**Stretch cruiser bicycle: product brief**

**Who and why**
- Adults who ride short, flat trips for pleasure and want a long, low, curved bicycle that people notice.
- They sit back with their legs stretched forward. Ordinary bicycles put them too high and too upright.

**Size and fit**
- Wheelbase at least 1.45 m; length at most 2.7 m; width at most 850 mm.
- Top of the saddle at most 800 mm high at its lowest setting, and adjustable upward by at least 140 mm without tools.
- Mass at most 33 kg.

**Riding**
- Rider up to 100 kg. No lasting bend under 1,000 N on the saddle, 1,000 N on one pedal or 400 N on one grip.
- Several gears, changed with both hands on the bar. At 60 pedal turns a minute, the lowest gives 14 km/h or less and the highest 21 km/h or more.
- Two independent hand brakes that work in the wet.
- Steers at least 60 degrees to each side.
- With the pedal level at its lowest, 80 mm or more of ground clearance.

**Must fit**
- Tyres 26 x 4.0 inch front and rear: bead seat 559 mm, about 750 mm across and 102 mm wide, 1.4 bar at most.
- Nothing nearer than 6 mm to either tyre.
- Pedals with the 9/16 inch x 20 thread.
- Wearing parts that any bicycle shop can replace.

**Environment and standards**
- Street use in rain and winter salt, often parked outdoors.
- ISO 4210, including its braking and fatigue tests.

**Volume and making**
- 3,000 a year.
- Our shop cuts, forms, casts, machines, joins, moulds, heat-treats and finishes metals and plastics. Outside suppliers cover forging, extrusion, composites and the whole bicycle trade.

---

**Where the rider goes**

The tyre settles the layout. Its top is 750 mm up, and a sprung-looking saddle with its bumpers is over 120 mm deep, so a saddle above the wheel would sit near 880 mm. The limit is 800. The rider therefore sits ahead of the rear tyre, with the top of the post 418 mm in front of the rear axle.

The legs then reach forward. I put the crank axis 995 mm ahead of the rear axle and 285 mm up, with 170 mm cranks. A forward pedal ends at 995 + 170 + 48 = 1,213 mm. With 52 mm more to the front tyre and its 375 mm radius, the wheelbase is 1,640 mm and the length 2,390 mm.

I design for at least a tenth more than the brief asks: 1,100 N on saddle or pedal, and 450 N on a grip.

**A frame that is long and still stiff**

A single backbone would look clean. The saddle load bends it by 1,100 x 418 x 1,222 / 1,640 = 343 Nm. In 32 x 2.5 tube (section modulus 1,587 mm³) that is 216 MPa standing still, against a yield of 355, which leaves little for bumps. I use two levels instead: an arched top tube and a bottom tube, both 32 x 2.5, joined in front by a curved down tube and braced in the middle by a 28 x 1.5 arch.

At the rear, two teardrop loops of 25 mm tube pass outside the wheel, their inner faces 202 mm apart. Bowed bridges tie them to the main tubes. The bridges are 28 mm across because the main tubes have a 27 mm bore: each open mouth closes on the bridge and can be welded all round.

The obvious place for the cranks is the point where down tube and bottom tube meet. That point is 146 mm up, so a 170 mm crank would strike the ground. The crank shell stands instead on a short 32 x 4 strut behind the down tube. A foot 178 mm off centre twists that strut by 1,100 x 0.178 = 196 Nm, and the down tube's wall has to take it, so that tube is 35 x 4.

All these tubes are S355 steel. It bends, welds and mends easily, and 3,000 frames a year suit a welding jig. Bends are plain arcs of at least two diameters, and the ends are notched to fit. Closed tubes have 4 mm vents for welding.

**Passing the chain beside a fat tyre**

The tyre reaches 51 mm from the middle. A common 68 mm crank shell puts the chain at about 45 mm, inside the rubber. I set the chainring at 72 mm and the largest cog at 58 mm, which leads to a 120 mm shell and a rear hub 190 mm wide. Common gear hubs are far too narrow for that, so I use a rear derailleur, a seven-speed screw-on freewheel and a twist shifter, all bought. With 40 teeth in front and 14 to 28 behind, the ratios run from 1.43 to 2.86.

A full push on the pedal pulls the chain with 1,100 x 170 / 80.9 = 2.3 kN. On the smallest cog this overhangs the hub's drive-side bearings and loads them with 2.3 x 164 / 132 = 2.9 kN. One 6902 bearing is rated at 2.25 kN static, so two sit side by side there. Hub shells are turned 6061-T6; axles and crank spindle are 42CrMo4.

A chainring of our own would be no trade spare. The right crank therefore carries a four-armed spider on the trade's 104 mm circle, which takes a bought ring. A full push loads one arm with up to 1,100 x 170 / 208 + 2,300 / 4 = 1,474 N. The arm is 4 mm thick and 24 mm wide at its worst place, 17 mm inside the bolt, and sees 1,474 x 17 / 387 = 65 MPa there.

**Fork and steering**

The steering axis stands 61 degrees to the ground. With the axle 60 mm ahead of it, the trail is (375 sin 29° – 60) / cos 29° = 139 mm.

For a half-g stop on the front wheel I take 710 N backward and 835 N upward at the tyre, which leaves 292 Nm at the foot of the head tube. In a single-crown fork the 28.6 x 2.3 steerer takes all of it: 252 MPa at every hard stop. I run two 32 x 2.5 legs up through two aluminium clamp plates. Just under the lower plate the pair carries 333 Nm about its own axis, or 105 MPa. The brake's 266 Nm enters the left leg alone, so near its foot that leg may see up to 170 MPa. The legs' inner faces stand 62 mm from the middle, 11 mm clear of the tyre.

Rim brakes would have to reach round a 102 mm tyre to a wet rim, so both brakes are cable discs of 160 mm. The front pads then pull with 710 x 375 / 71 = 3.8 kN and try to drive the axle out of its slot. The slots open forward and down, which leaves about 1.3 kN along them. Each axle nut also sits in a recess 2 mm deep, which holds the wheel if the nut slackens.

The bar is 22 x 2.5 tube in 25CrMo4, rising 145 mm and coming back 214 mm. Two half shells brazed on its middle give the stem a 25.4 mm seat; their knurling has still to be drawn in the model.

**Seat**

The post is 25 x 2.5 tube in a slit seat tube, closed by a collar with a quick-release lever. It may project below the seat tube, so it can be long without raising the saddle. At its insertion mark 65 mm is still held. With the rider 50 mm behind the post's top, the mark's 0.2 mm groove, level with the collar, sees 1,100 x 149 / 823 = 199 MPa.

**Making and buying**

- Dropouts, fork ends and tabs are laser-cut plate; the fork ends' nut recesses are milled afterwards.
- Head tube and crank shell are turned from thick tube. Their bearing seats are honed after welding, which distorts them, and masked in coating.
- Stem and stem cap are sawn from extrusions. Rims are extruded, rolled, joined, aged and drilled.
- Cranks are forged 6061 aged to T6, with the pedal thread and a square taper cut afterwards.
- The chain guard is pressed from 1 mm DC01 sheet, with open walls and beads.
- Tyres, spokes, chain, chainring, gears, calipers, levers, headset, bearings, pedals, grips and saddle are bought to trade sizes.

**Putting it together**

Weld the front of the frame, then the two loops, and join them; hone and coat. Build the wheels with their axles inside. Press in the headset cups and fit the crank bearings and spindle. Pass the steerer with its lower plate up through the head tube, then add upper plate, legs and stem. Fit wheels, calipers and derailleur, then cranks, chain, guard and pedals. Bar, controls, cables and seat come last.

**Check against the brief**

- Wheelbase 1,640 mm, length 2,390 mm, width 761 mm: met.
- Saddle about 720 mm high at its lowest, with 158 mm of rise to the mark: met.
- Mass: missed, at 34.6 kg against 33. The two tyre sets weigh 4.5 kg. A 2.5 mm wall in the down tube would save about 0.7 kg, but at the strut, the joint that can least spare it. The pedal remedy makes it at least 34.8, and I know no cheap cure: will the buyer accept that, or pay for lighter tyres and frame tubes?
- Saddle load: met by calculation. I estimate about 100 MPa in the frame tubes, rising to 160 to 190 with the post drawn out to its mark, and the post has the 199 MPa above.
- Pedal load: missed. I estimate about 360 MPa at the weld toe where the strut meets the down tube, with 1,100 N on the left pedal. That is at yield, and this joint is the first to watch in fatigue. It would hardly outlast ISO 4210's pedalling test, so a second strut must tie the crank shell to the bottom tube; its joints have to be worked out, above all on the bottom tube's 2.5 mm wall. It adds about 0.2 kg, and more if that wall must be thicker.
- Grip load: to be tested. With 450 N on the middle of the right grip, the bar sees 450 x 351 / 673 = 235 MPa, and brazing might leave S355 a yield of only about 240. The bar is therefore 25CrMo4, which brazing leaves stronger. The clamps on the steerer have as little to spare as S355 would have here.
- Gears: 12.1 and 24.2 km/h at 60 turns a minute, changed from the grip: met.
- Brakes: two, independent; wet and dry stopping to be tested.
- Steering: 85 degrees each way, where the upper plate meets the top tube: met.
- Ground clearance: 285 – 170 – 13 = 102 mm under the pedal studs: met.
- Tyre clearance: 11 mm at the fork and the chain guard and about 24 mm at the frame: met. At the chain it isn't shown yet. With the largest cog at 57 mm, the slack run would pass the tyre at 5.7 mm in the lowest gear, 0.3 short. At 58 mm the run gains about 0.8 mm beside the tyre, and the resulting 5.7 + 0.8 = 6.5 mm must be measured on a built bicycle.
- Tyres and pedals: the rims' bead seat is 2 x 279.5 = 559 mm and the cranks take 9/16 inch x 20 threads, both as asked: met.
- Trade spares: met for the wearing parts, the chainring included. The post is 25 mm stock tube, so a 25.4 mm trade post will not go in. The long hub spacer has about 0.7 mm a side inside the freewheel, on a bore I inferred from the remover's size; a sample must confirm it.
- Salt, rain and the ISO 4210 tests: to be tested.

**Next steps**

The model that follows lacks the second strut and the knurling on the bar's half shells. Its release waits for each step:

1. Work out, draw and fatigue-test the second strut; draw the knurling, and fatigue-test the bar and its clamps.
2. Measure the chain's gap to the tyre.
3. Get the buyer's answer on mass.
4. Pass the load, salt, rain and ISO 4210 tests, wet and dry braking included, and try the long hub spacer in a sample freewheel.

design.py (build123d, millimetres) builds the pieces and their assembly, and ends with product, the parts list, where each made piece names the folder of its shop programs. Its other words: bodies: what moves as one, the first standing still; joins: how the copies of a body hold; joints: a tree, each at 0 in the pose drawn; stops: copies that meet at the end of a range; loops: pins that close a linkage; couples: gears, screws, belts and cables; rolls: how it runs on the floor; cables: drawn only; order: each copy with the way it comes from, and how far; show: about six seconds of the product at work; stands: false if it is held, hung or bolted down; along: threaded on before the wire is fixed; seat: steadied by a rider; carries: the load of its use; yearly: how many are made in a year; spec: the ratings, loads, sizes and flows of such a product. Part 1 of 3:

FILE: design.py
import math
from collections import namedtuple

from build123d import *


# Wheels. The rear axle stands over x = 0, and the chain runs on the -y side.
TYRE_R, WHEELBASE = 375, 1640
CASING_MID, CASING_R, KNOB_PITCHES, BEAD_GRIP = 320.5, 51, 72, 0.3
BEAD_R, RIM_BED, RIM_INNER, RIM_TOP, RIM_HALF = 279.5, 276, 273, 286, 40  # bead seat 559 (ISO 5775)
SPOKES, SPOKE_D, CROSS_ANGLE, SPOKE_ROW = 36, 2.3, 60, 14  # 13 gauge, three-cross
NIPPLE_HOLE, NIPPLE_SEAT, VALVE_HOLE = 4.3, 6.5, 8.5
FLANGE_AT, FLANGE_T, FLANGE_R, SPOKE_CIRCLE, SPOKE_HOLE = 37, 3.2, 34.5, 30, 2.8
BARREL_R, DISC_BOSS_R, DISC_BOSS_L, HUB_BORE = 18, 27, 15.7, 24  # hub shells
FRONT_HALF, REAR_HALF, DISC_INSET, DROPOUT_T = 67.5, 95, 15.3, 6  # hub widths 135 and 190
FREEWHEEL_AT, FREEWHEEL_L, FREEWHEEL_D, FREEWHEEL_PITCH = 53, 10, 34.92, 1.058  # 1.375 inch x 24
FREEWHEEL_BORE, LONG_SPACER_D = 21.4, 20  # the long spacer passes between the freewheel's splines for the standard 22.6 remover
PROTECTOR_R, PROTECTOR_T = 70, 1.5  # clear 5 1/2 inch disc behind the cogs
FRONT_HUB = (DISC_INSET - FRONT_HALF, FRONT_HALF - DISC_INSET)
REAR_HUB = (DISC_INSET - REAR_HALF, FREEWHEEL_AT + FREEWHEEL_L)
HUB_BEARING, CRANK_BEARING = (15, 28, 7, 19.2), (17, 40, 12, 24.4)  # 6902 and 6203: bore, outside, width, inner ring
HUB_SEAT, CRANK_SEAT = HUB_BEARING[1] - 0.01, CRANK_BEARING[1] - 0.01  # light press fits with retaining compound
END_FLOAT, DRIVE_ROWS = 0.1, 2  # two bearings under the freewheel share the chain's pull
AXLE_BODY, AXLE_JOURNAL, SLOT_CLEAR = 18, HUB_BEARING[0] - 0.01, 0.4  # the body's shoulders bear on the inner rings
AXLE_D, AXLE_OUT, AXLE_THREAD, NUT_RECESS, NUT_SUNK = 12, 13, 17, 25, 2  # front ends M12 x 1; the recesses keep the wheel in if its nuts slacken
AXLE_BOLT, AXLE_TAP = 10, 22  # the rear axle takes bolts, so that it is short enough to pass between the loops
FRONT_END, REAR_END, FRONT_STEP = FRONT_HALF + DROPOUT_T + AXLE_OUT, REAR_HALF + DROPOUT_T - 1, FRONT_HALF - 1
SPACER_D, SPACER_BORE, SPACER_NOSE = 22, 15.1, (19, 2)  # each clamps an inner ring to the axle's shoulder
REAR_TURN, FRONT_TURN, REFLECTOR_SPOKE = -10, 92.5, 18  # where the valves and reflectors stand

# Brakes
ROTOR_R, ROTOR_T, ROTOR_BORE, ROTOR_BOLTS, ROTOR_TRACK = 80, 1.8, 34, 22, 62  # six M5 on a 44 circle
ROTOR_TAP, PAD_R, PAD_GAP, RAMP_AT = 10, 71, 0.2, -9
MOUNT_GAP = DISC_INSET - ROTOR_T
REAR_CALIPER, REAR_MOUNT = 79, ((39.9, 49), (78.1, 13.8))  # IS mount, holes 51 apart: radius, angle
FRONT_CALIPER, FRONT_MOUNT = 145, ((49.7, 148.3), (87.3, 118))  # IS mount, in the fork's axes
LEVER_PIVOT, LEVER_CABLE, LEVER_PULL, LEVER_DROP = (38, 0, 6), 72, 25, 20  # 14 mm of cable
RAMP_LEAD, ARM_SWING = 24, 9  # the pad lifts 0.1 for each mm of cable; 4 mm close both gaps and 2 squeeze

# Fork, in its own axes: from the front axle, x forward, z up the steerer
RAKE, STEERER_AT, LEG_AHEAD, LEG_Y, LOCK = 29, -60, 44, 78, 85.3  # at full lock the upper plate meets the top tube
LEG_D, LEG_WALL, LEG_FOOT, LEG_SLOT, SLOT_PLAY = 32, 2.5, 20, 30, 0.3  # the fork ends are welded into slots
STEERER_D, STEERER_BORE, STEM_SPACER_BORE = 28.6, 24, 28.8  # 1 1/8 inch threadless
CROWN_BORE, CROWN_SEAT, CROWN_SEAT_H = 30, 30.1, 8.5  # press seat for an EC34/30 crown race
STAR_D, STAR_DEPTH = 25.4, 24  # seat for a 1 1/8 inch star nut
PLATE_T, LOWER_PLATE, HEADSET_H, HEAD_L, STEM_SPACER = 20, 388, 11, 160, 6
HEAD_FOOT = LOWER_PLATE + PLATE_T + HEADSET_H
UPPER_PLATE = HEAD_FOOT + HEAD_L + HEADSET_H
STEM_FOOT = UPPER_PLATE + PLATE_T + STEM_SPACER
PLATE_RING, PLATE_WEB, PLATE_SLIT, EAR_HALF, EAR_L, PINCH_AT = 23, 28, 3, 13, 35, 25
STEM_H, STEM_HALF, STEM_REACH, STEM_SLIT, STEM_GAP = 50, 22, 32, 2, 1
STEM_PINCH, CAP_SCREWS, CAP_T, CAP_HUMP, CAP_TAP = (13, 37), (14, 18.5), 10, 17, 15
STEERER_L, LEG_L = STEM_FOOT + STEM_H - 3 - LOWER_PLATE, UPPER_PLATE + PLATE_T - LEG_FOOT
HEAD_D, HEAD_BORE = 40, 32
CUP_SEAT, CUP_DEPTH = 33.85, 12  # for 34 mm headset cups (EC34)
BAR_D, LEFT_GRIP, RIGHT_GRIP, TWIST_L, SHIFTER_L = 22, 125, 105, 36, 26
BAR_SEAT, BAR_SEAT_L, SHELL_GAP = 25.4, 60, 0.2

# Drive
CRANK_X, CRANK_Z, CRANK_L, CRANK_TURN, PEDAL_TILT = 995, 285, 170, -10, 50
PITCH, ROLLER, RING_TEETH, RING_T, CHAIN_LINE, SAG = 12.7, 7.75, 40, 2, 72, 20  # chain 1/2 x 3/32 inch
TOOTH_H, TIP_T, TIP_L = 2, 1.1, 4  # over the pitch circle; the chainring's tips are thinned from both sides, so that they enter a slanting chain
COGS, FIRST_COG, COG_STEP = (28, 24, 22, 20, 18, 16, 14), 58, 5  # keeps the slack chain 6 mm off the tyre in the lowest gear
COG_LINE = FIRST_COG + COG_STEP * (len(COGS) - 1)
SHELL_D, SHELL_BORE, SHELL_L = 45, 36, 120  # crank shell
CRANK_FACE = CHAIN_LINE + RING_T / 2
BOSS_R, BOSS_L, BOLT_RECESS = 16, 40, 10
PULLER_D, PULLER_PITCH, PULLER_TAP = 22, 1, 8.5  # M22 x 1 in the bolt's recess, for a standard crank puller
EYE_R, EYE_FROM, EYE_TO, PEDAL_THREAD, PEDAL_PITCH = 13, 32, 47, 14.29, 1.27  # 9/16 inch x 20, left-handed on the left
RING_FLANGE_R, RING_FLANGE_T, CRANK_SPACER_D, CRANK_SPACER_BORE = 28, 9, 22, 17.1
RING_BOLTS, RING_TURN, RING_HOLE, RING_BORE, SPIDER_R, SPIDER_T = 52, 45, 10.1, 88, 60, 4  # trade chainring with four bolts on a 104 circle, clear of the crank's arm
SQUARE, TAPER, TAPER_GRIP, SPINDLE_D, SPINDLE_TAP = 12.65, 2, 0.04, 20, 19  # JIS square taper, drawn tight by the crank bolt
DRAW, WAVE_H, CRANK_JOURNAL = 3, 0.9, CRANK_BEARING[0] + 0.01  # room to draw the crank on, under its bolt and at a wave washer
SPINDLE_END, SQUARE_FROM = CRANK_FACE + BOSS_L - BOLT_RECESS - DRAW, CRANK_FACE - 2
HANGER_R, B_STOP_R, B_STOP = 8.5, 12, 240  # standard hanger: its boss, and the step that the derailleur's angle screw bears on
HANGER, GUIDE_PULLEY, TENSION_PULLEY, PULLEY_TEETH = (-10, -28), (18, -66), (33, -154), 11  # from the rear axle
KNUCKLE, SLANT, LINK_L, LINK_SWING, LINK_APART, TWIST, CAGE_SWING = (-48, -93, -72), 35, 45, 24, 7, 60, 50

# Frame
MAIN_D, DOWN_D, BRACE_D, STAY_D, VENT = 32, 35, 28, 25, 4
BRIDGE_D = 28  # wider than the main tubes' bore, so that their mouths close and are welded all round without being squashed
STAY_Y = REAR_HALF + DROPOUT_T + STAY_D / 2
BOW_X, BOW_Z, BOW_R, ARCH_R, TAIL_SLOPE, CROWN_SLOPE, BUTT_AT = 309, 340, 196, 790, 55, 14, 100
TOP_AT, DOWN_AT = 543, 462  # up the steering axis
SEAT_BACK, SEAT_TOP, SEAT_FOOT, BRACE_DROP = 68, 54, -54, 35
SEAT_D, SEAT_BORE, SEAT_SLIT, SADDLE_SOCKET = 30, 25.2, (2.5, 28), 24
POST_D, POST_WALL, POST_TOP, POST_L = 25, 2.5, 112, 270
MARK_AT, MARK_R, MARK_DEPTH = 65, 1, 0.2  # ring that marks the least insertion (ISO 4210-2)
COLLAR_R, COLLAR_H, COLLAR_L, COLLAR_EAR, COLLAR_LIP = 19, 15, 31, 11, 4  # the lip rests on the tube and closes on the post with it
COLLAR_BOLT = (-22, -COLLAR_EAR, COLLAR_H / 2)
GUIDE_D, GUIDE_WALL, GUIDE_L, GUIDES = 12, 1, 12, (0.17, 0.5, 0.89)
STAY_GUIDE, LEG_GUIDE = 24, (250, 135)  # slope of the stay; height on the leg and angle round it
TAIL_CAP, POINT_CAP, END_CAP_T = (28, 23), (37, 33), 2  # close the mitres from below
GUARD_Y, GUARD_T, GUARD_DEPTH, GUARD_EDGE, GUARD_NOSE, GUARD_BEND = 97, 1, 35, 6, 112, 105
TAB_T, TAB_W, TAB_SLOPE, TAB_L, TAB_FLAT, TAB_END, TAB_CORNER = 5, 16, 18, 120, 25, 9, 5

UP = (Align.CENTER, Align.CENTER, Align.MIN)
X, Y, Z = Vector(1, 0, 0), Vector(0, 1, 0), Vector(0, 0, 1)


def polar(r, angle):
    return Vector(r, 0).rotate(Axis.Z, angle)


def slope(angle):
    return X.rotate(Axis.Y, -angle)


def side(at, turn=0):
    """Stands a piece that is drawn flat upright, with its z toward the chain side."""
    return Pos(at) * Rot(90, 0, 0) * Rot(0, 0, turn)


def along(at, way):
    return Plane(at, z_dir=way).location


def where(place, *point):
    return (place * Pos(*point)).position


REAR_AXLE, FRONT_AXLE, CRANK_AXIS = Vector(0, 0, TYRE_R), Vector(WHEELBASE, 0, TYRE_R), Vector(CRANK_X, 0, CRANK_Z)
STEER = Pos(FRONT_AXLE) * Rot(0, -RAKE, 0) * Pos(STEERER_AT, 0, 0)
STEER_WAY, FLIP = slope(90 + RAKE), Rot(180, 0, 0)


# Bent tubes: a centre line in the bicycle's axes, and the hole saw's and drill's cuts
Tube = namedtuple("Tube", "d wall path cuts")
Cut = namedtuple("Cut", "at way d depth")


def route(points, radius, short=(0, 0)):
    """Straights joined by arcs; each end stops short of its point, which leaves the ears of a notch blunt."""
    p = [Vector(q) for q in points]
    first, last = p[0] + (p[1] - p[0]).normalized() * short[0], p[-1] + (p[-2] - p[-1]).normalized() * short[1]
    with BuildLine() as line:
        FilletPolyline(first, *p[1:-1], last, radius=radius) if p[2:] else Line(first, last)
    return line.wire()


def notch(at, way, d):
    return Cut(at - way * 45, way, d, 90)


def vent(at, way, d):
    return Cut(at + way * (d / 2), -way, VENT, 5)


def inward(path, t):
    """Square to a path in the side view, to the right of its way."""
    return (path % t).rotate(Axis.Y, 90)


BOW = Vector(BOW_X, 0, BOW_Z)
ARCH = BOW - slope(90 + CROWN_SLOPE) * (ARCH_R - BOW_R)
CROWN, HEEL, FOOT = BOW + slope(90 + CROWN_SLOPE) * BOW_R, ARCH + slope(90 + TAIL_SLOPE) * ARCH_R, BOW - Z * BOW_R
TAIL = HEEL - slope(TAIL_SLOPE) * ((HEEL.Z - FOOT.Z) / slope(TAIL_SLOPE).Z)
BUTT = BOW + slope(BUTT_AT) * BOW_R
UPPER_STAY = Tube(STAY_D, 2.5, Wire([Line(TAIL - slope(TAIL_SLOPE) * STAY_D, HEEL).edge(), TangentArc(HEEL, CROWN, tangent=slope(TAIL_SLOPE)).edge(),
                                     TangentArc(CROWN, BUTT, tangent=slope(CROWN_SLOPE)).edge()]), [])
LOWER_STAY = Tube(STAY_D, 2, Wire([ThreePointArc(BUTT, BOW + X * BOW_R, FOOT).edge(), Line(FOOT, TAIL + X * 3).edge()]),
                  [notch(TAIL, slope(TAIL_SLOPE), STAY_D)])  # each loop is welded from two tubes
TAIL_CUT = Plane(TAIL - Z * STAY_D / 2, z_dir=Z)


def bridge(end, middle, half, way, play=0):
    ends = [end + Y * s * STAY_Y for s in (-1, 1)]
    path = route([ends[0], middle - Y * half, middle + Y * half, ends[1]], 2 * BRIDGE_D, (4, 4))
    return Tube(BRIDGE_D, 3, path, [notch(p, way, STAY_D + play) for p in ends] + [vent(middle, X, BRIDGE_D)])


TOP_REAR, LOW_REAR, POINT, TOP_SLOPE, BRIDGE_AT = Vector(413, 0, 530), Vector(354, 0, 161), Vector(1213, 0, 146), 30, 65
UPPER_BRIDGE = bridge(BOW + slope(BRIDGE_AT) * BOW_R, TOP_REAR, 55, slope(BRIDGE_AT - 90), 0.5)
LOWER_BRIDGE = bridge(FOOT - X * 20, LOW_REAR, 50, X, 0.5)  # leaves the tyre room to drop past the hanger
SEAT_AT, TOP_FRONT, DOWN_FRONT = TOP_REAR + slope(TOP_SLOPE) * SEAT_BACK, where(STEER, 0, 0, TOP_AT), where(STEER, 0, 0, DOWN_AT)
SEAT = Pos(SEAT_AT) * Rot(0, -RAKE, 0)
TOP_TUBE = Tube(MAIN_D, 2.5, route([TOP_REAR, TOP_REAR + slope(TOP_SLOPE) * 570, TOP_FRONT], 1100, (3, 0)),
                [notch(TOP_REAR, Y, BRIDGE_D), notch(SEAT_AT, STEER_WAY, SEAT_D), notch(TOP_FRONT, STEER_WAY, HEAD_D)])
DOWN_KNEE, LOW_KNEE = Vector(1072, 0, 503), Vector(720, 0, 198)
DOWN_WAY, LOW_WAY = (POINT - DOWN_KNEE).normalized(), (POINT - LOW_KNEE).normalized()
DOWN_PATH, BRACE_ON, STRUT_ON = route([DOWN_FRONT, DOWN_KNEE, POINT], 450, (0, -30)), 0.345, 0.7
STRUT_WAY = (DOWN_PATH @ STRUT_ON - CRANK_AXIS).normalized()
STRUT_SLOPE = math.degrees(math.asin(STRUT_WAY.Z))
DOWN_TUBE = Tube(DOWN_D, 4, DOWN_PATH, [notch(DOWN_FRONT, STEER_WAY, HEAD_D), vent(POINT - DOWN_WAY * 10, DOWN_WAY.rotate(Axis.Y, 90), DOWN_D),
                                        *(vent(DOWN_PATH @ t, inward(DOWN_PATH, t), DOWN_D) for t in (BRACE_ON, STRUT_ON))])
POINT_CUT = Plane(POINT + LOW_WAY.rotate(Axis.Y, 90) * MAIN_D / 2, z_dir=LOW_WAY.rotate(Axis.Y, -90))
BOTTOM_TUBE = Tube(MAIN_D, 2.5, route([LOW_REAR, LOW_KNEE, POINT], 3500, (3, 4)), [notch(LOW_REAR, Y, BRIDGE_D), notch(POINT, DOWN_WAY, DOWN_D)])
BRACE_REAR = SEAT_AT - STEER_WAY * BRACE_DROP
BRACE = Tube(BRACE_D, 1.5, route([BRACE_REAR, (848, 0, 630), DOWN_PATH @ BRACE_ON], 1050, (4, 0)),
             [notch(BRACE_REAR, STEER_WAY, SEAT_D), notch(DOWN_PATH @ BRACE_ON, DOWN_PATH % BRACE_ON, DOWN_D)])
STRUT = Tube(MAIN_D, 4, route([CRANK_AXIS, DOWN_PATH @ STRUT_ON], 0), [notch(CRANK_AXIS, Y, SHELL_D), notch(DOWN_PATH @ STRUT_ON, DOWN_PATH % STRUT_ON, DOWN_D)])
BAR_AT = where(STEER, STEM_REACH, 0, STEM_FOOT + STEM_H / 2)
BAR_HALF = [(0, 80, 0), (-42, 160, 128), (-214, 335, 145)]  # from the clamp: two bends and the end
BAR = Tube(BAR_D, 2.5, route([BAR_AT + Vector(x, -y, z) for x, y, z in BAR_HALF[::-1]] + [BAR_AT + Vector(p) for p in BAR_HALF], 50), [])


def bent(tube, trim=None):
    """A tube about the start of its centre line."""
    start = tube.path @ 0
    path = tube.path.moved(Pos(-start))
    with BuildPart() as part:
        with BuildSketch(Plane(path @ 0, z_dir=path % 0)):
            Circle(tube.d / 2)
            Circle(tube.d / 2 - tube.wall, mode=Mode.SUBTRACT)
        sweep(path=path)
        for cut in tube.cuts:
            with Locations(along(cut.at - start, cut.way)):
                Cylinder(cut.d / 2, cut.depth, align=UP, mode=Mode.SUBTRACT)
        if trim:
            split(bisect_by=Plane(trim.origin - start, z_dir=trim.z_dir))
    return part.part


def mitre_face(tube, t, trim):
    """The middle of the face that trim leaves at the end t, with z outward."""
    end, way = tube.path @ t, tube.path % t
    return Plane(end - way * ((end - trim.origin).dot(trim.z_dir) / way.dot(trim.z_dir)), Y.cross(trim.z_dir), -trim.z_dir).location


def make_top_tube():
    return bent(TOP_TUBE)


def make_down_tube():
    return bent(DOWN_TUBE, POINT_CUT)


def make_bottom_tube():
    return bent(BOTTOM_TUBE)


def make_brace():
    return bent(BRACE)


def make_strut():
    return bent(STRUT)


def make_upper_stay():
    return bent(UPPER_STAY, TAIL_CUT)


def make_lower_stay():
    return bent(LOWER_STAY)


def make_upper_bridge():
    return bent(UPPER_BRIDGE)


def make_lower_bridge():
    return bent(LOWER_BRIDGE)


def make_handlebar():
    return bent(BAR)


# Straight tubes and turned pieces, about z
def turned(profile):
    with BuildPart() as part:
        with BuildSketch(Plane.XZ):
            Polygon(*profile, align=None)
        revolve(axis=Axis.Z)
    return part.part


def sleeve(d, bore, length):
    return turned([(bore / 2, 0), (d / 2, 0), (d / 2, length), (bore / 2, length)])


def seats(bore, seat, low, high, under, over):
    """A bore with a seat at each end, so deep, from the top down."""
    return [(seat / 2, high), (seat / 2, high - over), (bore / 2, high - over), (bore / 2, low + under), (seat / 2, low + under), (seat / 2, low)]


def seat_depth(bearing, rows=1):
    return rows * bearing[2] + END_FLOAT


def make_head_tube():
    with BuildPart() as tube:
        add(turned([(HEAD_D / 2, 0), (HEAD_D / 2, HEAD_L), *seats(HEAD_BORE, CUP_SEAT, 0, HEAD_L, CUP_DEPTH, CUP_DEPTH)]))
        with Locations(along((-HEAD_D / 2, 0, TOP_AT - HEAD_FOOT), X)):
            Cylinder(VENT / 2, 12, mode=Mode.SUBTRACT)  # vents the top tube
    return tube.part


def make_crank_shell():
    end, depth = SHELL_L / 2, seat_depth(CRANK_BEARING)
    return turned([(SHELL_D / 2, -end), (SHELL_D / 2, end), *seats(SHELL_BORE, CRANK_SEAT, -end, end, depth, depth)])


def make_seat_tube():
    with BuildPart() as tube:
        add(sleeve(SEAT_D, SEAT_BORE, SEAT_TOP - SEAT_FOOT))
        with BuildSketch(Plane.YZ):
            with Locations((0, SEAT_TOP - SEAT_FOOT)):
                SlotOverall(2 * SEAT_SLIT[1], SEAT_SLIT[0], rotation=90)  # lets the collar close the tube
        extrude(amount=-SEAT_D, mode=Mode.SUBTRACT)
        with Locations(along((-SEAT_D / 2, 0, -SEAT_FOOT), X)):
            Cylinder(VENT / 2, 12, mode=Mode.SUBTRACT)  # vents the top tube's rear end and the upper bridge
    return tube.part


def make_seat_post():  # stands through the seat tube and out below it
    with BuildPart() as post:
        add(sleeve(POST_D, POST_D - 2 * POST_WALL, POST_L))
        with Locations((0, 0, MARK_AT)):
            Torus(POST_D / 2 - MARK_DEPTH + MARK_R, MARK_R, mode=Mode.SUBTRACT)
    return post.part


def make_bar_shell():  # one half, about the bar
    with BuildPart() as shell:
        add(sleeve(BAR_SEAT, BAR_D, BAR_SEAT_L))
        split(bisect_by=Plane.YZ.offset(SHELL_GAP / 2))
    return shell.part


def make_cable_guide():
    return sleeve(GUIDE_D, GUIDE_D - 2 * GUIDE_WALL, GUIDE_L)


def make_steerer():
    r, floor, seat_top = STEERER_D / 2, STEERER_L - STAR_DEPTH, PLATE_T + CROWN_SEAT_H
    return turned([(STEERER_BORE / 2, 0), (r, 0), (r, PLATE_T), (CROWN_SEAT / 2, PLATE_T), (CROWN_SEAT / 2, seat_top - 1.5), (r, seat_top),
                   (r, STEERER_L), (STAR_D / 2, STEERER_L), (STAR_D / 2, floor), (STEERER_BORE / 2, floor)])


LEG_SLOT_Y = FRONT_HALF + DROPOUT_T / 2 - LEG_Y

def make_fork_leg():
    with BuildPart() as leg:
        add(sleeve(LEG_D, LEG_D - 2 * LEG_WALL, LEG_L))
        with Locations((0, LEG_SLOT_Y, 0)):
            Box(2 * LEG_D, DROPOUT_T + SLOT_PLAY, LEG_SLOT, align=UP, mode=Mode.SUBTRACT)
    return leg.part


def make_stem_spacer():
    return sleeve(35, STEM_SPACER_BORE, STEM_SPACER)


TOP_CAP = [(3.3, -2), (STEERER_D / 2 - 0.2, -2), (STEERER_D / 2 - 0.2, 0), (17, 0), (17, 1.5), (7, 4), (3.3, 4)]


def make_top_cap():
    return turned(TOP_CAP)


def hub_spacer(d, length):  # its nose, at the top, touches the inner ring only
    nose, neck = SPACER_NOSE[0] / 2, length - SPACER_NOSE[1]
    return turned([(SPACER_BORE / 2, 0), (d / 2, 0), (d / 2, neck), (nose, neck), (nose, length), (SPACER_BORE / 2, length)])


def make_short_spacer():
    return hub_spacer(SPACER_D, DISC_INSET)


def make_long_spacer():
    return hub_spacer(LONG_SPACER_D, REAR_HALF - REAR_HUB[1])


def make_crank_spacer():
    return sleeve(CRANK_SPACER_D, CRANK_SPACER_BORE, CRANK_FACE - SHELL_L / 2 - WAVE_H)


def axle_tip(end, d):
    return [(d / 2, end - 1), (d / 2 - 1, end)]

FRONT_TIP, REAR_TIP = [(AXLE_JOURNAL / 2, FRONT_STEP), (AXLE_D / 2, FRONT_STEP), *axle_tip(FRONT_END, AXLE_D)], axle_tip(REAR_END, AXLE_JOURNAL)
FRONT_SHOULDERS, REAR_SHOULDERS = ((HUB_BEARING[2] + low, high - rows * HUB_BEARING[2]) for (low, high), rows in ((FRONT_HUB, 1), (REAR_HUB, DRIVE_ROWS)))


def axle(shoulders, tip):
    low, high = ([(AXLE_BODY / 2, abs(z)), (AXLE_JOURNAL / 2, abs(z)), *tip, (0, tip[-1][1])] for z in shoulders)
    return turned([(r, -z) for r, z in low[::-1]] + high)


def make_front_axle():
    return axle(FRONT_SHOULDERS, FRONT_TIP)


def make_rear_axle():
    body, hole = axle(REAR_SHOULDERS, REAR_TIP), tapped(AXLE_BOLT, AXLE_TAP)
    with BuildPart() as part:
        add(body)
        with Locations(Pos(0, 0, REAR_END), FLIP * Pos(0, 0, REAR_END)):
            add(hole, mode=Mode.SUBTRACT)
    return part.part


SHOULDER, ROOT_R, UNDERCUT, RUN_OUT = SHELL_L / 2 - CRANK_BEARING[2], 1, 0.3, 7


def across_flats(z):
    return SQUARE + 2 * (SPINDLE_END - z) * math.tan(math.radians(TAPER))


def make_spindle():  # its shoulders bear on the inner rings
    root, floor = SQUARE_FROM - RUN_OUT, CRANK_BEARING[0] / 2 - UNDERCUT
    flank = outline([(across_flats(root) / 2, root, RUN_OUT), (SPINDLE_D, root, 0), (SPINDLE_D, SPINDLE_END, 0), (SQUARE / 2, SPINDLE_END, 0)])
    flat = extrude(Plane.XZ * flank, SPINDLE_D, both=True)
    relief = revolve(Plane.XZ * Pos(floor + 2 * ROOT_R, SHOULDER + ROOT_R) * SlotOverall(4 * ROOT_R, 2 * ROOT_R), Axis.Z)
    with BuildPart() as spindle:
        Cylinder(SPINDLE_D / 2, SHOULDER, align=UP)
        Cylinder(CRANK_JOURNAL / 2, SPINDLE_END, align=UP)
        with PolarLocations(0, 4):
            add(flat, mode=Mode.SUBTRACT)
        add(relief, mode=Mode.SUBTRACT)
        with Locations((0, 0, SPINDLE_END)):
            add(tapped(8, SPINDLE_TAP), mode=Mode.SUBTRACT)
        mirror(about=Plane.XY)
    return spindle.part


TAP_DRILL = {5: 4.2, 6: 5, 8: 6.8, 10: 8.5}


def tapped(d, depth):
    """A blind tapped hole down from z = 0: thread, the drill's run-on and its point."""
    core, end = TAP_DRILL[d] / 2, -depth - d / 2
    return turned([(0, 0), (d / 2, 0), (d / 2, -depth), (core, -depth), (core, end), (0, end - 0.6 * core)])


# Wheels
Spoke = namedtuple("Spoke", "hub nipple outer")
ELBOW = {True: 4, False: 3.7}  # from the middle of the flange, for spokes that leave outside and inside it


def lacing():
    """Each spoke's place in its flange and its nipple's place in the rim; the valve lies at +x."""
    spokes = []
    for i in range(SPOKES):
        angle, hand, outer = (i + 0.5) * 360 / SPOKES, 1 - i % 2 * 2, i // 2 % 2 == 1
        hole, seat = polar(SPOKE_CIRCLE, angle + CROSS_ANGLE * (-1 if outer else 1)), polar(RIM_BED, angle)
        hub = Plane(hole + Z * hand * FLANGE_AT, (seat - hole).normalized(), Z * (hand if outer else -hand))
        seat += Z * hand * SPOKE_ROW
        way = (seat - hub.from_local_coords((0, 0, ELBOW[outer]))).normalized()
        spokes.append(Spoke(hub, Plane(seat, Z.cross(way), way), outer))
    return spokes


LACING = lacing()
RIM_SIDE = [(RIM_INNER, 28), (RIM_BED, RIM_HALF), (RIM_TOP, RIM_HALF), (RIM_TOP, RIM_HALF - 2.5), (BEAD_R, RIM_HALF - 2.5), (BEAD_R, 30), (RIM_BED, 27)]
RIM_SECTION = RIM_SIDE + [(r, -z) for r, z in RIM_SIDE[::-1]]


def make_rim():  # an extrusion rolled to a hoop
    with BuildPart() as rim:
        add(turned(RIM_SECTION))
        hole = turned([(0, -6), (NIPPLE_HOLE / 2, -6), (NIPPLE_HOLE / 2, (NIPPLE_HOLE - NIPPLE_SEAT) / 2), (NIPPLE_SEAT / 2 + 1, 1), (0, 1)])
        with Locations(*(s.nipple for s in LACING)):
            add(hole, mode=Mode.SUBTRACT)
        with Locations(along((RIM_BED, 0, 0), X)):
            Cylinder(VALVE_HOLE / 2, 12, mode=Mode.SUBTRACT)
    return rim.part


FLANGE_IN, FLANGE_OUT = FLANGE_AT - FLANGE_T / 2, FLANGE_AT + FLANGE_T / 2
WAIST = [(FLANGE_R, -FLANGE_OUT), (FLANGE_R, -FLANGE_IN), (BARREL_R, -FLANGE_IN), (BARREL_R, FLANGE_IN), (FLANGE_R, FLANGE_IN), (FLANGE_R, FLANGE_OUT)]
RELIEF, RELIEF_R, SHOULDER_R = 2, 16.5, 21
FRONT_SHELL = [(DISC_BOSS_R, FRONT_HUB[0]), (DISC_BOSS_R, -FLANGE_OUT), *WAIST, (BARREL_R, FLANGE_OUT), (BARREL_R, FRONT_HUB[1])]
REAR_SHELL = [(DISC_BOSS_R, REAR_HUB[0]), (DISC_BOSS_R, REAR_HUB[0] + DISC_BOSS_L), (BARREL_R, REAR_HUB[0] + DISC_BOSS_L), (BARREL_R, -FLANGE_OUT), *WAIST,
              (SHOULDER_R, FLANGE_OUT), (SHOULDER_R, FREEWHEEL_AT), (RELIEF_R, FREEWHEEL_AT), (RELIEF_R, FREEWHEEL_AT + RELIEF),
              (FREEWHEEL_D / 2, FREEWHEEL_AT + RELIEF), (FREEWHEEL_D / 2, REAR_HUB[1] - 1), (FREEWHEEL_D / 2 - 1, REAR_HUB[1])]


def hub(shell, ends, rows=1):
    with BuildPart() as part:
        add(turned(shell + seats(HUB_BORE, HUB_SEAT, *ends, seat_depth(HUB_BEARING), seat_depth(HUB_BEARING, rows))))
        with Locations(*(s.hub for s in LACING)):
            Cylinder(SPOKE_HOLE / 2, FLANGE_T, mode=Mode.SUBTRACT)
        hole = tapped(5, ROTOR_TAP)
        with Locations(Pos(0, 0, ends[0]) * FLIP), PolarLocations(ROTOR_BOLTS, 6):
            add(hole, mode=Mode.SUBTRACT)
    return part.part


def make_front_hub():
    return hub(FRONT_SHELL, FRONT_HUB)


def make_rear_hub():
    return hub(REAR_SHELL, REAR_HUB, DRIVE_ROWS)


# Flat pieces
def outline(corners):
    """A face from corners x, y, radius."""
    with BuildSketch() as face:
        Polygon(*(c[:2] for c in corners), align=None)
        for x, y, r in corners:
            if r:
                fillet(face.vertices().sort_by_distance((x, y))[0], r)
    return face.face() if face.face().normal_at().Z > 0 else -face.face()


def end_cap(size):
    with BuildPart() as cap:
        with BuildSketch():
            SlotOverall(*size)
            Circle(VENT / 2, mode=Mode.SUBTRACT)  # vent and drain
        extrude(amount=END_CAP_T)
    return cap.part


def make_tail_cap():
    return end_cap(TAIL_CAP)


def make_point_cap():
    return end_cap(POINT_CAP)


def make_leg_cap():  # closes the leg outside its fork end; the narrow side drains
    with BuildPart() as cap:
        with BuildSketch():
            Circle(LEG_D / 2 - 1)
            split(bisect_by=Plane((0, LEG_SLOT_Y + (DROPOUT_T + SLOT_PLAY) / 2), z_dir=Y))
        extrude(amount=END_CAP_T)
    return cap.part


def make_rotor():
    window = outline([(*tuple(polar(r, a))[:2], f) for r, a, f in ((30, 8, 2), (ROTOR_TRACK, 38, 2), (ROTOR_TRACK + 1, 62, 30), (ROTOR_TRACK, 86, 1.5), (30, 50, 3))])
    with BuildPart() as rotor:
        with BuildSketch():
            Circle(ROTOR_R)
            Circle(ROTOR_BORE / 2, mode=Mode.SUBTRACT)
            with PolarLocations(0, 6):
                add(window, mode=Mode.SUBTRACT)
            for radius, count, start, d in ((ROTOR_BOLTS, 6, 0, 5.3), (68, 24, 0, 5), (74, 24, 7.5, 5)):
                with PolarLocations(radius, count, start):
                    Circle(d / 2, mode=Mode.SUBTRACT)
        extrude(amount=ROTOR_T)
    return rotor.part


def pitch_radius(teeth):
    return PITCH / 2 / math.sin(math.pi / teeth)


def sprocket(teeth):
    """The face of a sprocket with a roller's seat at +x."""
    r, seat, flank = pitch_radius(teeth), ROLLER / 2 + 0.1, 20 + 180 / teeth
    foot = X * r + polar(seat, 90 + flank)
    tip = foot + polar((r + TOOTH_H - foot.X) / math.cos(math.radians(flank)), flank)
    tooth = [Vector(tip.X, -tip.Y), Vector(foot.X, -foot.Y), X * (r - seat), foot, tip]
    points, edges = [p.rotate(Axis.Z, 360 * k / teeth) for k in range(teeth + 1) for p in tooth], []
    for k in range(0, 5 * teeth, 5):
        a, b, c, d, e, f = points[k:k + 6]
        edges += [Edge.make_line(a, b), Edge.make_three_point_arc(b, c, d), Edge.make_line(d, e), Edge.make_line(e, f)]
    return Face(Wire(edges))


def chain_run():
    """The pins of the chain as seen from its side, and the angle at which each of its four wheels seats a roller."""
    wheels = [(Vector(CRANK_X, CRANK_Z - TYRE_R, CHAIN_LINE), RING_TEETH, 1), (Vector(0, 0, COG_LINE), COGS[-1], 1),
              (Vector(*GUIDE_PULLEY, COG_LINE), PULLEY_TEETH, -1), (Vector(*TENSION_PULLEY, COG_LINE), PULLEY_TEETH, 1)]
    radii, headings = [hand * pitch_radius(n) for _, n, hand in wheels], []
    for k in range(4):
        d = wheels[(k + 1) % 4][0] - wheels[k][0]
        headings.append(math.degrees(math.atan2(d.Y, d.X) - math.asin((radii[(k + 1) % 4] - radii[k]) / math.hypot(d.X, d.Y))))
    pins, seated, s = [], [], 0
    for k, (centre, n, hand) in enumerate(wheels):
        wrap = hand * (headings[k] - headings[k - 1]) % 360 * n / 360  # in pitches
        seated.append(headings[k - 1] - 90 * hand + hand * s * 360 / n)
        while s < wrap:
            pins.append(centre + polar(radii[k], headings[k - 1] - 90 + hand * s * 360 / n))
            s += 1
        a, b = centre + polar(radii[k], headings[k] - 90), wheels[(k + 1) % 4][0] + polar(radii[(k + 1) % 4], headings[k] - 90)
        s, run = s - wrap, (b - a).length / PITCH
        if k == 3:  # the slack run takes up what is left of an even number of links
            run = s + 2 * round((len(pins) + run - s) / 2) - len(pins)
        while s < run - 1e-6:
            pins.append(a + (b - a) * (s / run) - Y * (k == 3) * 4 * SAG * s / run * (1 - s / run))
            s += 1
        s -= run
    return pins, seated


CHAIN_PINS, SEATED = chain_run()


def chainring_outline():
    with BuildSketch() as face:
        add(sprocket(RING_TEETH), rotation=SEATED[0] - CRANK_TURN)
        Circle(RING_BORE / 2, mode=Mode.SUBTRACT)
        with PolarLocations(34, 4):
            Circle(28, mode=Mode.SUBTRACT)  # leaves four tabs
        with PolarLocations(RING_BOLTS, 4, RING_TURN):
            Circle(RING_HOLE / 2, mode=Mode.SUBTRACT)  # bolted to the crank's spider
    return face.face()


RING_R, TIP_RELIEF = pitch_radius(RING_TEETH) + TOOTH_H, (RING_T - TIP_T) / 2
RING_RIM = [(RING_R - TIP_L, 0), (RING_R, TIP_RELIEF), (RING_R, RING_T - TIP_RELIEF), (RING_R - TIP_L, RING_T)]


def make_chainring():
    face, disc = chainring_outline(), turned([(0, 0), *RING_RIM, (0, RING_T)])
    with BuildPart() as ring:
        extrude(face, RING_T, dir=Z)
        add(disc, mode=Mode.INTERSECT)
    return ring.part


def dropout(face, axle_d, opening, holes=(), d=6.4, clear=None, recess=None):
    """A plate about its axle, with the slot open toward an angle, and the nut's recess from that height up."""
    with BuildPart() as plate:
        with BuildSketch():
            add(face)
            with Locations(polar(20, opening)):
                SlotCenterToCenter(40, axle_d + SLOT_CLEAR, rotation=opening, mode=Mode.SUBTRACT)
            for hole in holes:
                with Locations(hole):
                    Circle(d / 2, mode=Mode.SUBTRACT)
            if clear:
                with Locations(clear):
                    Circle(11, mode=Mode.SUBTRACT)  # room for the caliper's arm
        extrude(amount=DROPOUT_T)
        if recess is not None:
            with Locations((0, 0, recess)):
                Cylinder(NUT_RECESS / 2, NUT_SUNK, align=UP, mode=Mode.SUBTRACT)
    return plate.part


STAY_LAP, REAR_JAW, REAR_OPENING = [(-72, -13, 4), (10, 48, 6)], (21, -14, 4), -75
LEG_TOP, LEG_BACK = LEG_FOOT + LEG_SLOT, STEERER_AT + LEG_AHEAD - LEG_D / 2
FORK_TIP = [(LEG_BACK + LEG_D, LEG_TOP, 0), (20, 10, 15), (20, -13, 6), (-11, -22, 6)]
FRONT_OPENING = -75


def make_right_dropout():  # M10 x 1 derailleur hanger
    x, y = HANGER
    plate = outline([*STAY_LAP, (28, 0, 8), REAR_JAW, (0, -19, 0), (x + HANGER_R, y, 0), (x - HANGER_R, y, 0), (x - HANGER_R, -17, 5)])
    stop = outline([(*tuple(Vector(HANGER) + polar(r, B_STOP + a))[:2], f) for r, a, f in ((0, 0, 0), (B_STOP_R, 0, 0), (B_STOP_R, 25, 6), (HANGER_R, 70, 0))])
    return dropout(plate + stop + Pos(HANGER) * Circle(HANGER_R), HUB_BEARING[0], REAR_OPENING, [HANGER], 10)


def make_left_dropout():
    plate = outline([*STAY_LAP, (87, 33, 8), (85, 10, 8), (28, -6, 10), REAR_JAW, (-12, -22, 6)])
    return dropout(plate, HUB_BEARING[0], REAR_OPENING, [polar(*h) for h in REAR_MOUNT])


def make_right_fork_end():
    return dropout(outline([*FORK_TIP, (LEG_BACK, 10, 12), (LEG_BACK, LEG_TOP, 0)]), AXLE_D, FRONT_OPENING, recess=DROPOUT_T - NUT_SUNK)


def make_left_fork_end():
    ears = [(-52, 19, 8), (-51, 87, 8), (LEG_BACK + 0.6, 87, 1), (LEG_BACK + 0.6, LEG_TOP, 0)]
    return dropout(outline(FORK_TIP + ears), AXLE_D, FRONT_OPENING, [polar(*h) for h in FRONT_MOUNT], clear=polar(PAD_R, FRONT_CALIPER), recess=0)


# Clamp plates and stem, about the steerer
LEG_BORE = LEG_D + 0.3  # passes the painted tube
CLAMPS = [(0, 0, STEERER_D, -1), (LEG_AHEAD, -LEG_Y, LEG_BORE, -1), (LEG_AHEAD, LEG_Y, LEG_BORE, 1)]  # x, y, bore, side of the screw's head
PINCH_TAP = 14


def pinch_hole(slit, ear=EAR_HALF):
    """Clear through the first ear, tapped M6 in the second."""
    with BuildPart() as hole:
        with Locations((0, 0, -ear)):
            Cylinder(3.3, ear, align=UP)
        with Locations((0, 0, slit / 2 - ear)):
            add(tapped(6, PINCH_TAP + slit))
    return hole.part


def plate_outline():
    with BuildSketch() as face:
        for x, y, _, _ in CLAMPS:
            with Locations((x, y)):
                Circle(PLATE_RING)
            with Locations((x - EAR_L / 2, y)):
                RectangleRounded(EAR_L, 2 * EAR_HALF, 3)
            if y:
                with Locations((x / 2, y / 2)):
                    Rectangle(math.hypot(x, y), PLATE_WEB, rotation=math.degrees(math.atan2(y, x)))
    return face.face()


def make_clamp_plate():
    face, hole = plate_outline(), pinch_hole(PLATE_SLIT)
    with BuildPart() as plate:
        extrude(face, PLATE_T, dir=Z)
        for x, y, d, head in CLAMPS:
            with Locations((x, y)):
                Cylinder(d / 2, PLATE_T, align=UP, mode=Mode.SUBTRACT)
                Box(EAR_L, PLATE_SLIT, PLATE_T, align=(Align.MAX, Align.CENTER, Align.MIN), mode=Mode.SUBTRACT)
            with Locations(along((x - PINCH_AT, y + head * EAR_HALF, PLATE_T / 2), Y * head)):
                add(hole, mode=Mode.SUBTRACT)
    return plate.part


STEM_FACE = STEM_REACH - STEM_GAP
CAP_HOLES = [(a * CAP_SCREWS[0], b * CAP_SCREWS[1]) for a in (-1, 1) for b in (-1, 1)]


def stem_outline():
    half = [(STEM_FACE, STEM_HALF, 1), (-6, STEM_HALF, 14), (-17, EAR_HALF, 2), (-EAR_L, EAR_HALF, 4)]
    return outline(half + [(x, -y, r) for x, y, r in half[::-1]])


def make_stem():
    face, pinch, hole = stem_outline(), pinch_hole(STEM_SLIT), tapped(6, CAP_TAP)
    with BuildPart() as stem:
        extrude(face, STEM_H, dir=Z)
        Cylinder(STEERER_D / 2, STEM_H, align=UP, mode=Mode.SUBTRACT)
        Box(EAR_L, STEM_SLIT, STEM_H, align=(Align.MAX, Align.CENTER, Align.MIN), mode=Mode.SUBTRACT)
        with Locations(along((STEM_REACH, 0, STEM_H / 2), Y)):
            Cylinder(BAR_SEAT / 2, 2 * STEM_HALF, mode=Mode.SUBTRACT)
        with Locations(*(along((-PINCH_AT, -EAR_HALF, z), -Y) for z in STEM_PINCH)):
            add(pinch, mode=Mode.SUBTRACT)
        with Locations(*(along((STEM_FACE, y, STEM_H / 2 + z), X) for y, z in CAP_HOLES)):
            add(hole, mode=Mode.SUBTRACT)
    return stem.part


def cap_outline():
    with BuildSketch() as face:
        with Locations((STEM_GAP + CAP_T / 2, 0)):
            RectangleRounded(CAP_T, STEM_H, 1)
        Circle(CAP_HUMP)
        Circle(BAR_SEAT / 2, mode=Mode.SUBTRACT)
        split(bisect_by=Plane.YZ.offset(STEM_GAP))
    return face.face()


def make_stem_cap():  # about the bar
    face = cap_outline()
    with BuildPart() as cap:
        extrude(face, STEM_HALF, both=True)
        with Locations(*(along((0, y, z), X) for z, y in CAP_HOLES)):
            Cylinder(3.3, 2 * CAP_HUMP, mode=Mode.SUBTRACT)
    return cap.part


def collar_outline():
    with BuildSketch() as face:
        Circle(COLLAR_R)
        with Locations((-COLLAR_L / 2, 0)):
            RectangleRounded(COLLAR_L, 2 * COLLAR_EAR, 3)
    return face.face()


def make_seat_collar():
    face, hole = collar_outline(), pinch_hole(PLATE_SLIT, COLLAR_EAR)
    with BuildPart() as collar:
        extrude(face, COLLAR_H, dir=Z)
        Cylinder(SEAT_BORE / 2, COLLAR_H, align=UP, mode=Mode.SUBTRACT)
        Cylinder(SEAT_D / 2, COLLAR_H - COLLAR_LIP, align=UP, mode=Mode.SUBTRACT)
        Box(COLLAR_L, PLATE_SLIT, COLLAR_H, align=(Align.MAX, Align.CENTER, Align.MIN), mode=Mode.SUBTRACT)
        with Locations(along(COLLAR_BOLT, -Y)):
            add(hole, mode=Mode.SUBTRACT)
    return collar.part


# Cranks: the arm along x, z outward from the inner face
ARM = [(0, 26, 14.5, 10), (30, 31, 13.5, 9.5), (60, 37.5, 12.5, 9), (100, 39.3, 11, 8.3), (135, 39.5, 10, 7.7), (153, 39.5, 9.8, 7.3), (CRANK_L, 39.5, 9.5, 7)]  # x, z, half width, half thickness

def crank_forging(flange):
    foot = [(RING_FLANGE_R, 0), (RING_FLANGE_R, RING_FLANGE_T), (BOSS_R + 2, RING_FLANGE_T + 4), (BOSS_R, RING_FLANGE_T + 6)] if flange else [(BOSS_R, 0)]
    boss = turned([(0, 0), *foot, (BOSS_R, BOSS_L), (0, BOSS_L)])
    with BuildPart() as forging:
        for x, z, wide, thick in ARM:
            with BuildSketch(Plane.YZ.offset(x)), Locations((0, z)):
                Ellipse(wide, thick)
        loft()
        add(boss)
        fillet([e for e in forging.edges().filter_by(GeomType.BSPLINE) if e.bounding_box().max.X < BOSS_R + 1], 2.5)
        with Locations((CRANK_L, 0, EYE_FROM)):
            Cylinder(EYE_R, EYE_TO - EYE_FROM, align=UP)
        if flange:
            with BuildSketch():
                Circle(SPIDER_R)
                with PolarLocations(62, 4):
                    Circle(33, mode=Mode.SUBTRACT)  # leaves the spider's four arms
            extrude(amount=SPIDER_T)
    return forging.part


SQUARE_L = BOSS_L - BOLT_RECESS
CRANK_SQUARE = across_flats(CRANK_FACE + SQUARE_L) - TAPER_GRIP  # the narrow end of the hole


def crank(flange):
    forging = crank_forging(flange)
    with BuildPart() as part:
        add(forging)
        with BuildSketch(Plane.XY.offset(SQUARE_L)):
            Rectangle(CRANK_SQUARE, CRANK_SQUARE)
        extrude(amount=-SQUARE_L, taper=-TAPER, mode=Mode.SUBTRACT)
        with Locations((0, 0, SQUARE_L)):
            Cylinder((PULLER_D - PULLER_PITCH) / 2, BOLT_RECESS, align=UP, mode=Mode.SUBTRACT)
        with Locations((0, 0, BOSS_L - PULLER_TAP)):
            Cylinder(PULLER_D / 2, PULLER_TAP, align=UP, mode=Mode.SUBTRACT)
        with Locations((CRANK_L, 0)):
            Cylinder(PEDAL_THREAD / 2, EYE_TO, align=UP, mode=Mode.SUBTRACT)
        if flange:
            with PolarLocations(RING_BOLTS, 4, RING_TURN):
                Cylinder(RING_HOLE / 2, SPIDER_T, align=UP, mode=Mode.SUBTRACT)
    return part.part


def make_right_crank():
    return crank(True)


def make_left_crank():
    return crank(False)

# Chain guard, about the crank axis; its face lies on z = 0
TAB_TOP = ARCH + slope(90 + TAB_SLOPE) * ARCH_R
TAB_HOLE = TAB_TOP - slope(90 + TAB_SLOPE) * TAB_L
GUARD_HOLE = (TAB_HOLE.X - CRANK_X, TAB_HOLE.Z - CRANK_Z)
GUARD_TOP, GUARD_FALL, GUARD_WALL_FROM, NOSE_SCREW, GUARD_HOLE_D, GUARD_SLOT = 123, 1, -733, 17, 6.6, 10  # the holes let it be set on the welded tabs
GUARD_EDGES = [(GUARD_WALL_FROM, 160, 0), (GUARD_WALL_FROM, 128, 3), (-760, 126, 20), (-805, 118, 4), (-755, 97, 30), (-600, 89, 900), (-355, 67, 900), (-150, 42, 500),
               (5, 72, 70), (68, 36, 50), (68, -25, 4), (140, -25, 0), (140, 160, 0)]
BEAD, BEAD_SUNK, RIB_INSETS, RIB_FROM = 4.5, 3, (14, 22, 30, 38), -60
TOP_NORMAL, NOSE_NORMAL = polar(1, 90 - GUARD_FALL), polar(1, STRUT_SLOPE)
NOSE_CENTRE = (polar(GUARD_NOSE - GUARD_BEND, -GUARD_FALL) + polar(GUARD_TOP - GUARD_BEND, 90 + STRUT_SLOPE)) / math.cos(math.radians(STRUT_SLOPE + GUARD_FALL))


def guard_line(inset, back, down):
    """Along the top, round the nose and down the front, inset from the wall."""
    r = GUARD_BEND - inset
    a, b = NOSE_CENTRE + TOP_NORMAL * r, NOSE_CENTRE + NOSE_NORMAL * r
    edges = [Edge.make_line(a + polar(back, -GUARD_FALL), a), Edge.make_tangent_arc(a, polar(1, -GUARD_FALL), b)]
    return Wire(edges + ([Edge.make_line(b, b + polar(down, STRUT_SLOPE - 90))] if down else []))


def guard_form(inset):
    """The pressed shape: its outside, or its inside one thickness in."""
    wall = guard_line(inset, -850, 120)
    beads = [guard_line(RIB_INSETS[0], -690, 0), *(guard_line(d, RIB_FROM, 0) for d in RIB_INSETS[1:]), Wire([Edge.make_line((-105, 98), (-68, 68))])]
    with BuildPart() as form:
        with BuildSketch(Plane.XY.offset(-inset)):
            with BuildLine():
                add(wall)
                Polyline(wall @ 1, ((wall @ 0).X, (wall @ 1).Y), wall @ 0)
            make_face()
        extrude(amount=GUARD_DEPTH + 15 - inset, dir=-Z)
        fillet([e for e in form.edges().group_by(Axis.Z)[-1] if wall.distance_to(e @ 0.5) < inset + 0.01], GUARD_EDGE - inset)
        for bead in beads:
            path = bead.moved(Pos(0, 0, -BEAD_SUNK))
            with BuildSketch(Plane(path @ 0, -Z, path % 0)):
                Circle(BEAD - inset)
            sweep(path=path)
            for t in (0, 1):
                with Locations(Plane(path @ t, -Z, path % t * (2 * t - 1))):
                    Sphere(BEAD - inset, 0, 90, align=None)
    return form.part


def make_chain_guard():
    outside, inside, edges = guard_form(0), guard_form(GUARD_T), outline(GUARD_EDGES)
    with BuildPart() as guard:
        add(outside)
        add(inside, mode=Mode.SUBTRACT)
        extrude(edges, GUARD_DEPTH, both=True, mode=Mode.INTERSECT)
        with BuildSketch(Plane.XZ):
            Polygon((GUARD_WALL_FROM - 1, -GUARD_EDGE - 1), (GUARD_WALL_FROM - 1, -GUARD_DEPTH - 1), (GUARD_WALL_FROM + 45, -GUARD_DEPTH - 1), align=None)
        extrude(amount=200, both=True, mode=Mode.SUBTRACT)
        with BuildSketch(), Locations((GUARD_HOLE[0] - GUARD_SLOT / 2, GUARD_HOLE[1])):
            SlotCenterToCenter(GUARD_SLOT, GUARD_HOLE_D)
        extrude(amount=-GUARD_T, mode=Mode.SUBTRACT)
        with Locations(along(NOSE_NORMAL * GUARD_NOSE - Z * NOSE_SCREW, NOSE_NORMAL)):
            Cylinder(GUARD_HOLE_D / 2, 6, mode=Mode.SUBTRACT)
    return guard.part


TAB_LEAN = math.degrees(math.atan2(STAY_Y - STAY_D / 2 - GUARD_Y + GUARD_T, TAB_L - TAB_FLAT))
TAB_BEND_R, TAB_LEG = 5, TAB_L - TAB_FLAT + 4


def make_rear_tab():  # about its screw; leans out to the stay
    knee = Vector(TAB_FLAT, -TAB_T / 2)
    path = route([(-TAB_END, -TAB_T / 2), knee, knee + polar(TAB_LEG, TAB_LEAN)], TAB_BEND_R + TAB_T / 2).moved(Rot(90, 0, 0))
    with BuildPart() as tab:
        with BuildSketch(Plane.YZ.offset(-TAB_END)), Locations((0, -TAB_T / 2)):
            Rectangle(TAB_W, TAB_T)
        sweep(path=path)
        fillet(tab.edges().filter_by(Axis.Z).group_by(Axis.X)[0], TAB_CORNER)
        Cylinder(2.5, 4 * TAB_T, mode=Mode.SUBTRACT)
    return tab.part


def make_front_tab():  # about the strut
    with BuildPart() as tab:
        with BuildSketch():
            with Locations(((GUARD_Y - NOSE_SCREW + TAB_END) / 2, 0)):
                RectangleRounded(GUARD_Y - NOSE_SCREW + TAB_END, TAB_W, TAB_CORNER)
            Circle(STRUT.d / 2, mode=Mode.SUBTRACT)
            with Locations((GUARD_Y - NOSE_SCREW, 0)):
                Circle(2.5, mode=Mode.SUBTRACT)
        extrude(amount=-TAB_T)
    return tab.part


# Bought parts
def screw(d, length, button=False):
    head, high, key = {(5, True): (9.5, 2.75, 3), (5, False): (8.5, 5, 4), (6, True): (10.5, 3.3, 4), (6, False): (10, 6, 5)}[d, button]
    crown = [(head / 2, 0.4), (0.42 * head, 0.5 * high), (0.22 * head, high)] if button else [(head / 2, high - 0.5), (head / 2 - 0.5, high)]
    body = turned([(0, -length), (d / 2 - 0.6, -length), (d / 2, 0.6 - length), (d / 2, 0), (head / 2, 0), *crown, (0, high)])
    with BuildPart() as part:
        add(body)
        with BuildSketch(Plane.XY.offset(high)):
            RegularPolygon(key / 2, 6, major_radius=False)
        extrude(amount=-0.55 * high, mode=Mode.SUBTRACT)
    return part.part


def hexagon(flats, high, flange=0, bore=0, shank=None):
    with BuildPart() as part:
        with BuildSketch():
            RegularPolygon(flats / 2, 6, major_radius=False)
        extrude(amount=high)
        if flange:
            Cone(flange / 2, flange / 2 - 1, 2, align=UP)
        if bore:
            Hole(bore / 2)
        if shank:
            Cylinder(shank[0] / 2, shank[1], align=(Align.CENTER, Align.CENTER, Align.MAX))
    return part.part


def make_chainring_bolt():
    with BuildPart() as bolt:
        Cylinder(6.5, 1.8, align=UP)
        Cylinder(4, 5.5, align=(Align.CENTER, Align.CENTER, Align.MAX))
        with BuildSketch(Plane.XY.offset(1.8)):
            RegularPolygon(2.5, 6, major_radius=False)
        extrude(amount=-4, mode=Mode.SUBTRACT)
    return bolt.part


def make_chainring_nut():  # its sleeve centres the ring on the spider
    return turned([(4, -5), (5, -5), (5, 0), (6.5, 0), (6.5, 1.5), (4, 1.5)])


def make_lock_nut():
    with BuildPart() as nut:
        add(hexagon(13, 6.8))
        with Locations((0, 0, 6.8)):
            Cone(6.1, 5.2, 2.4, align=UP)
        Hole(4)
    return nut.part


def bearing(bore, outside, width, ring):
    return [turned([(free / 2, 0), (seat / 2 + c, 0), (seat / 2, 0.3), (seat / 2, width - 0.3), (seat / 2 + c, width), (free / 2, width)])
            for free, seat, c in ((ring, bore, 0.3), (ring + 0.1, outside, -0.3))]


def make_wave_washer():
    thick = 0.25
    wave = (WAVE_H - thick) / 2
    rims = [Edge.make_spline([polar(r, a) + Z * wave * (1 + math.cos(math.radians(3 * a))) for a in range(0, 360, 10)], periodic=True) for r in (8.6, 12)]
    with BuildPart() as washer:
        extrude(Face.make_surface_from_curves(*rims), thick, dir=Z)
    return washer.part
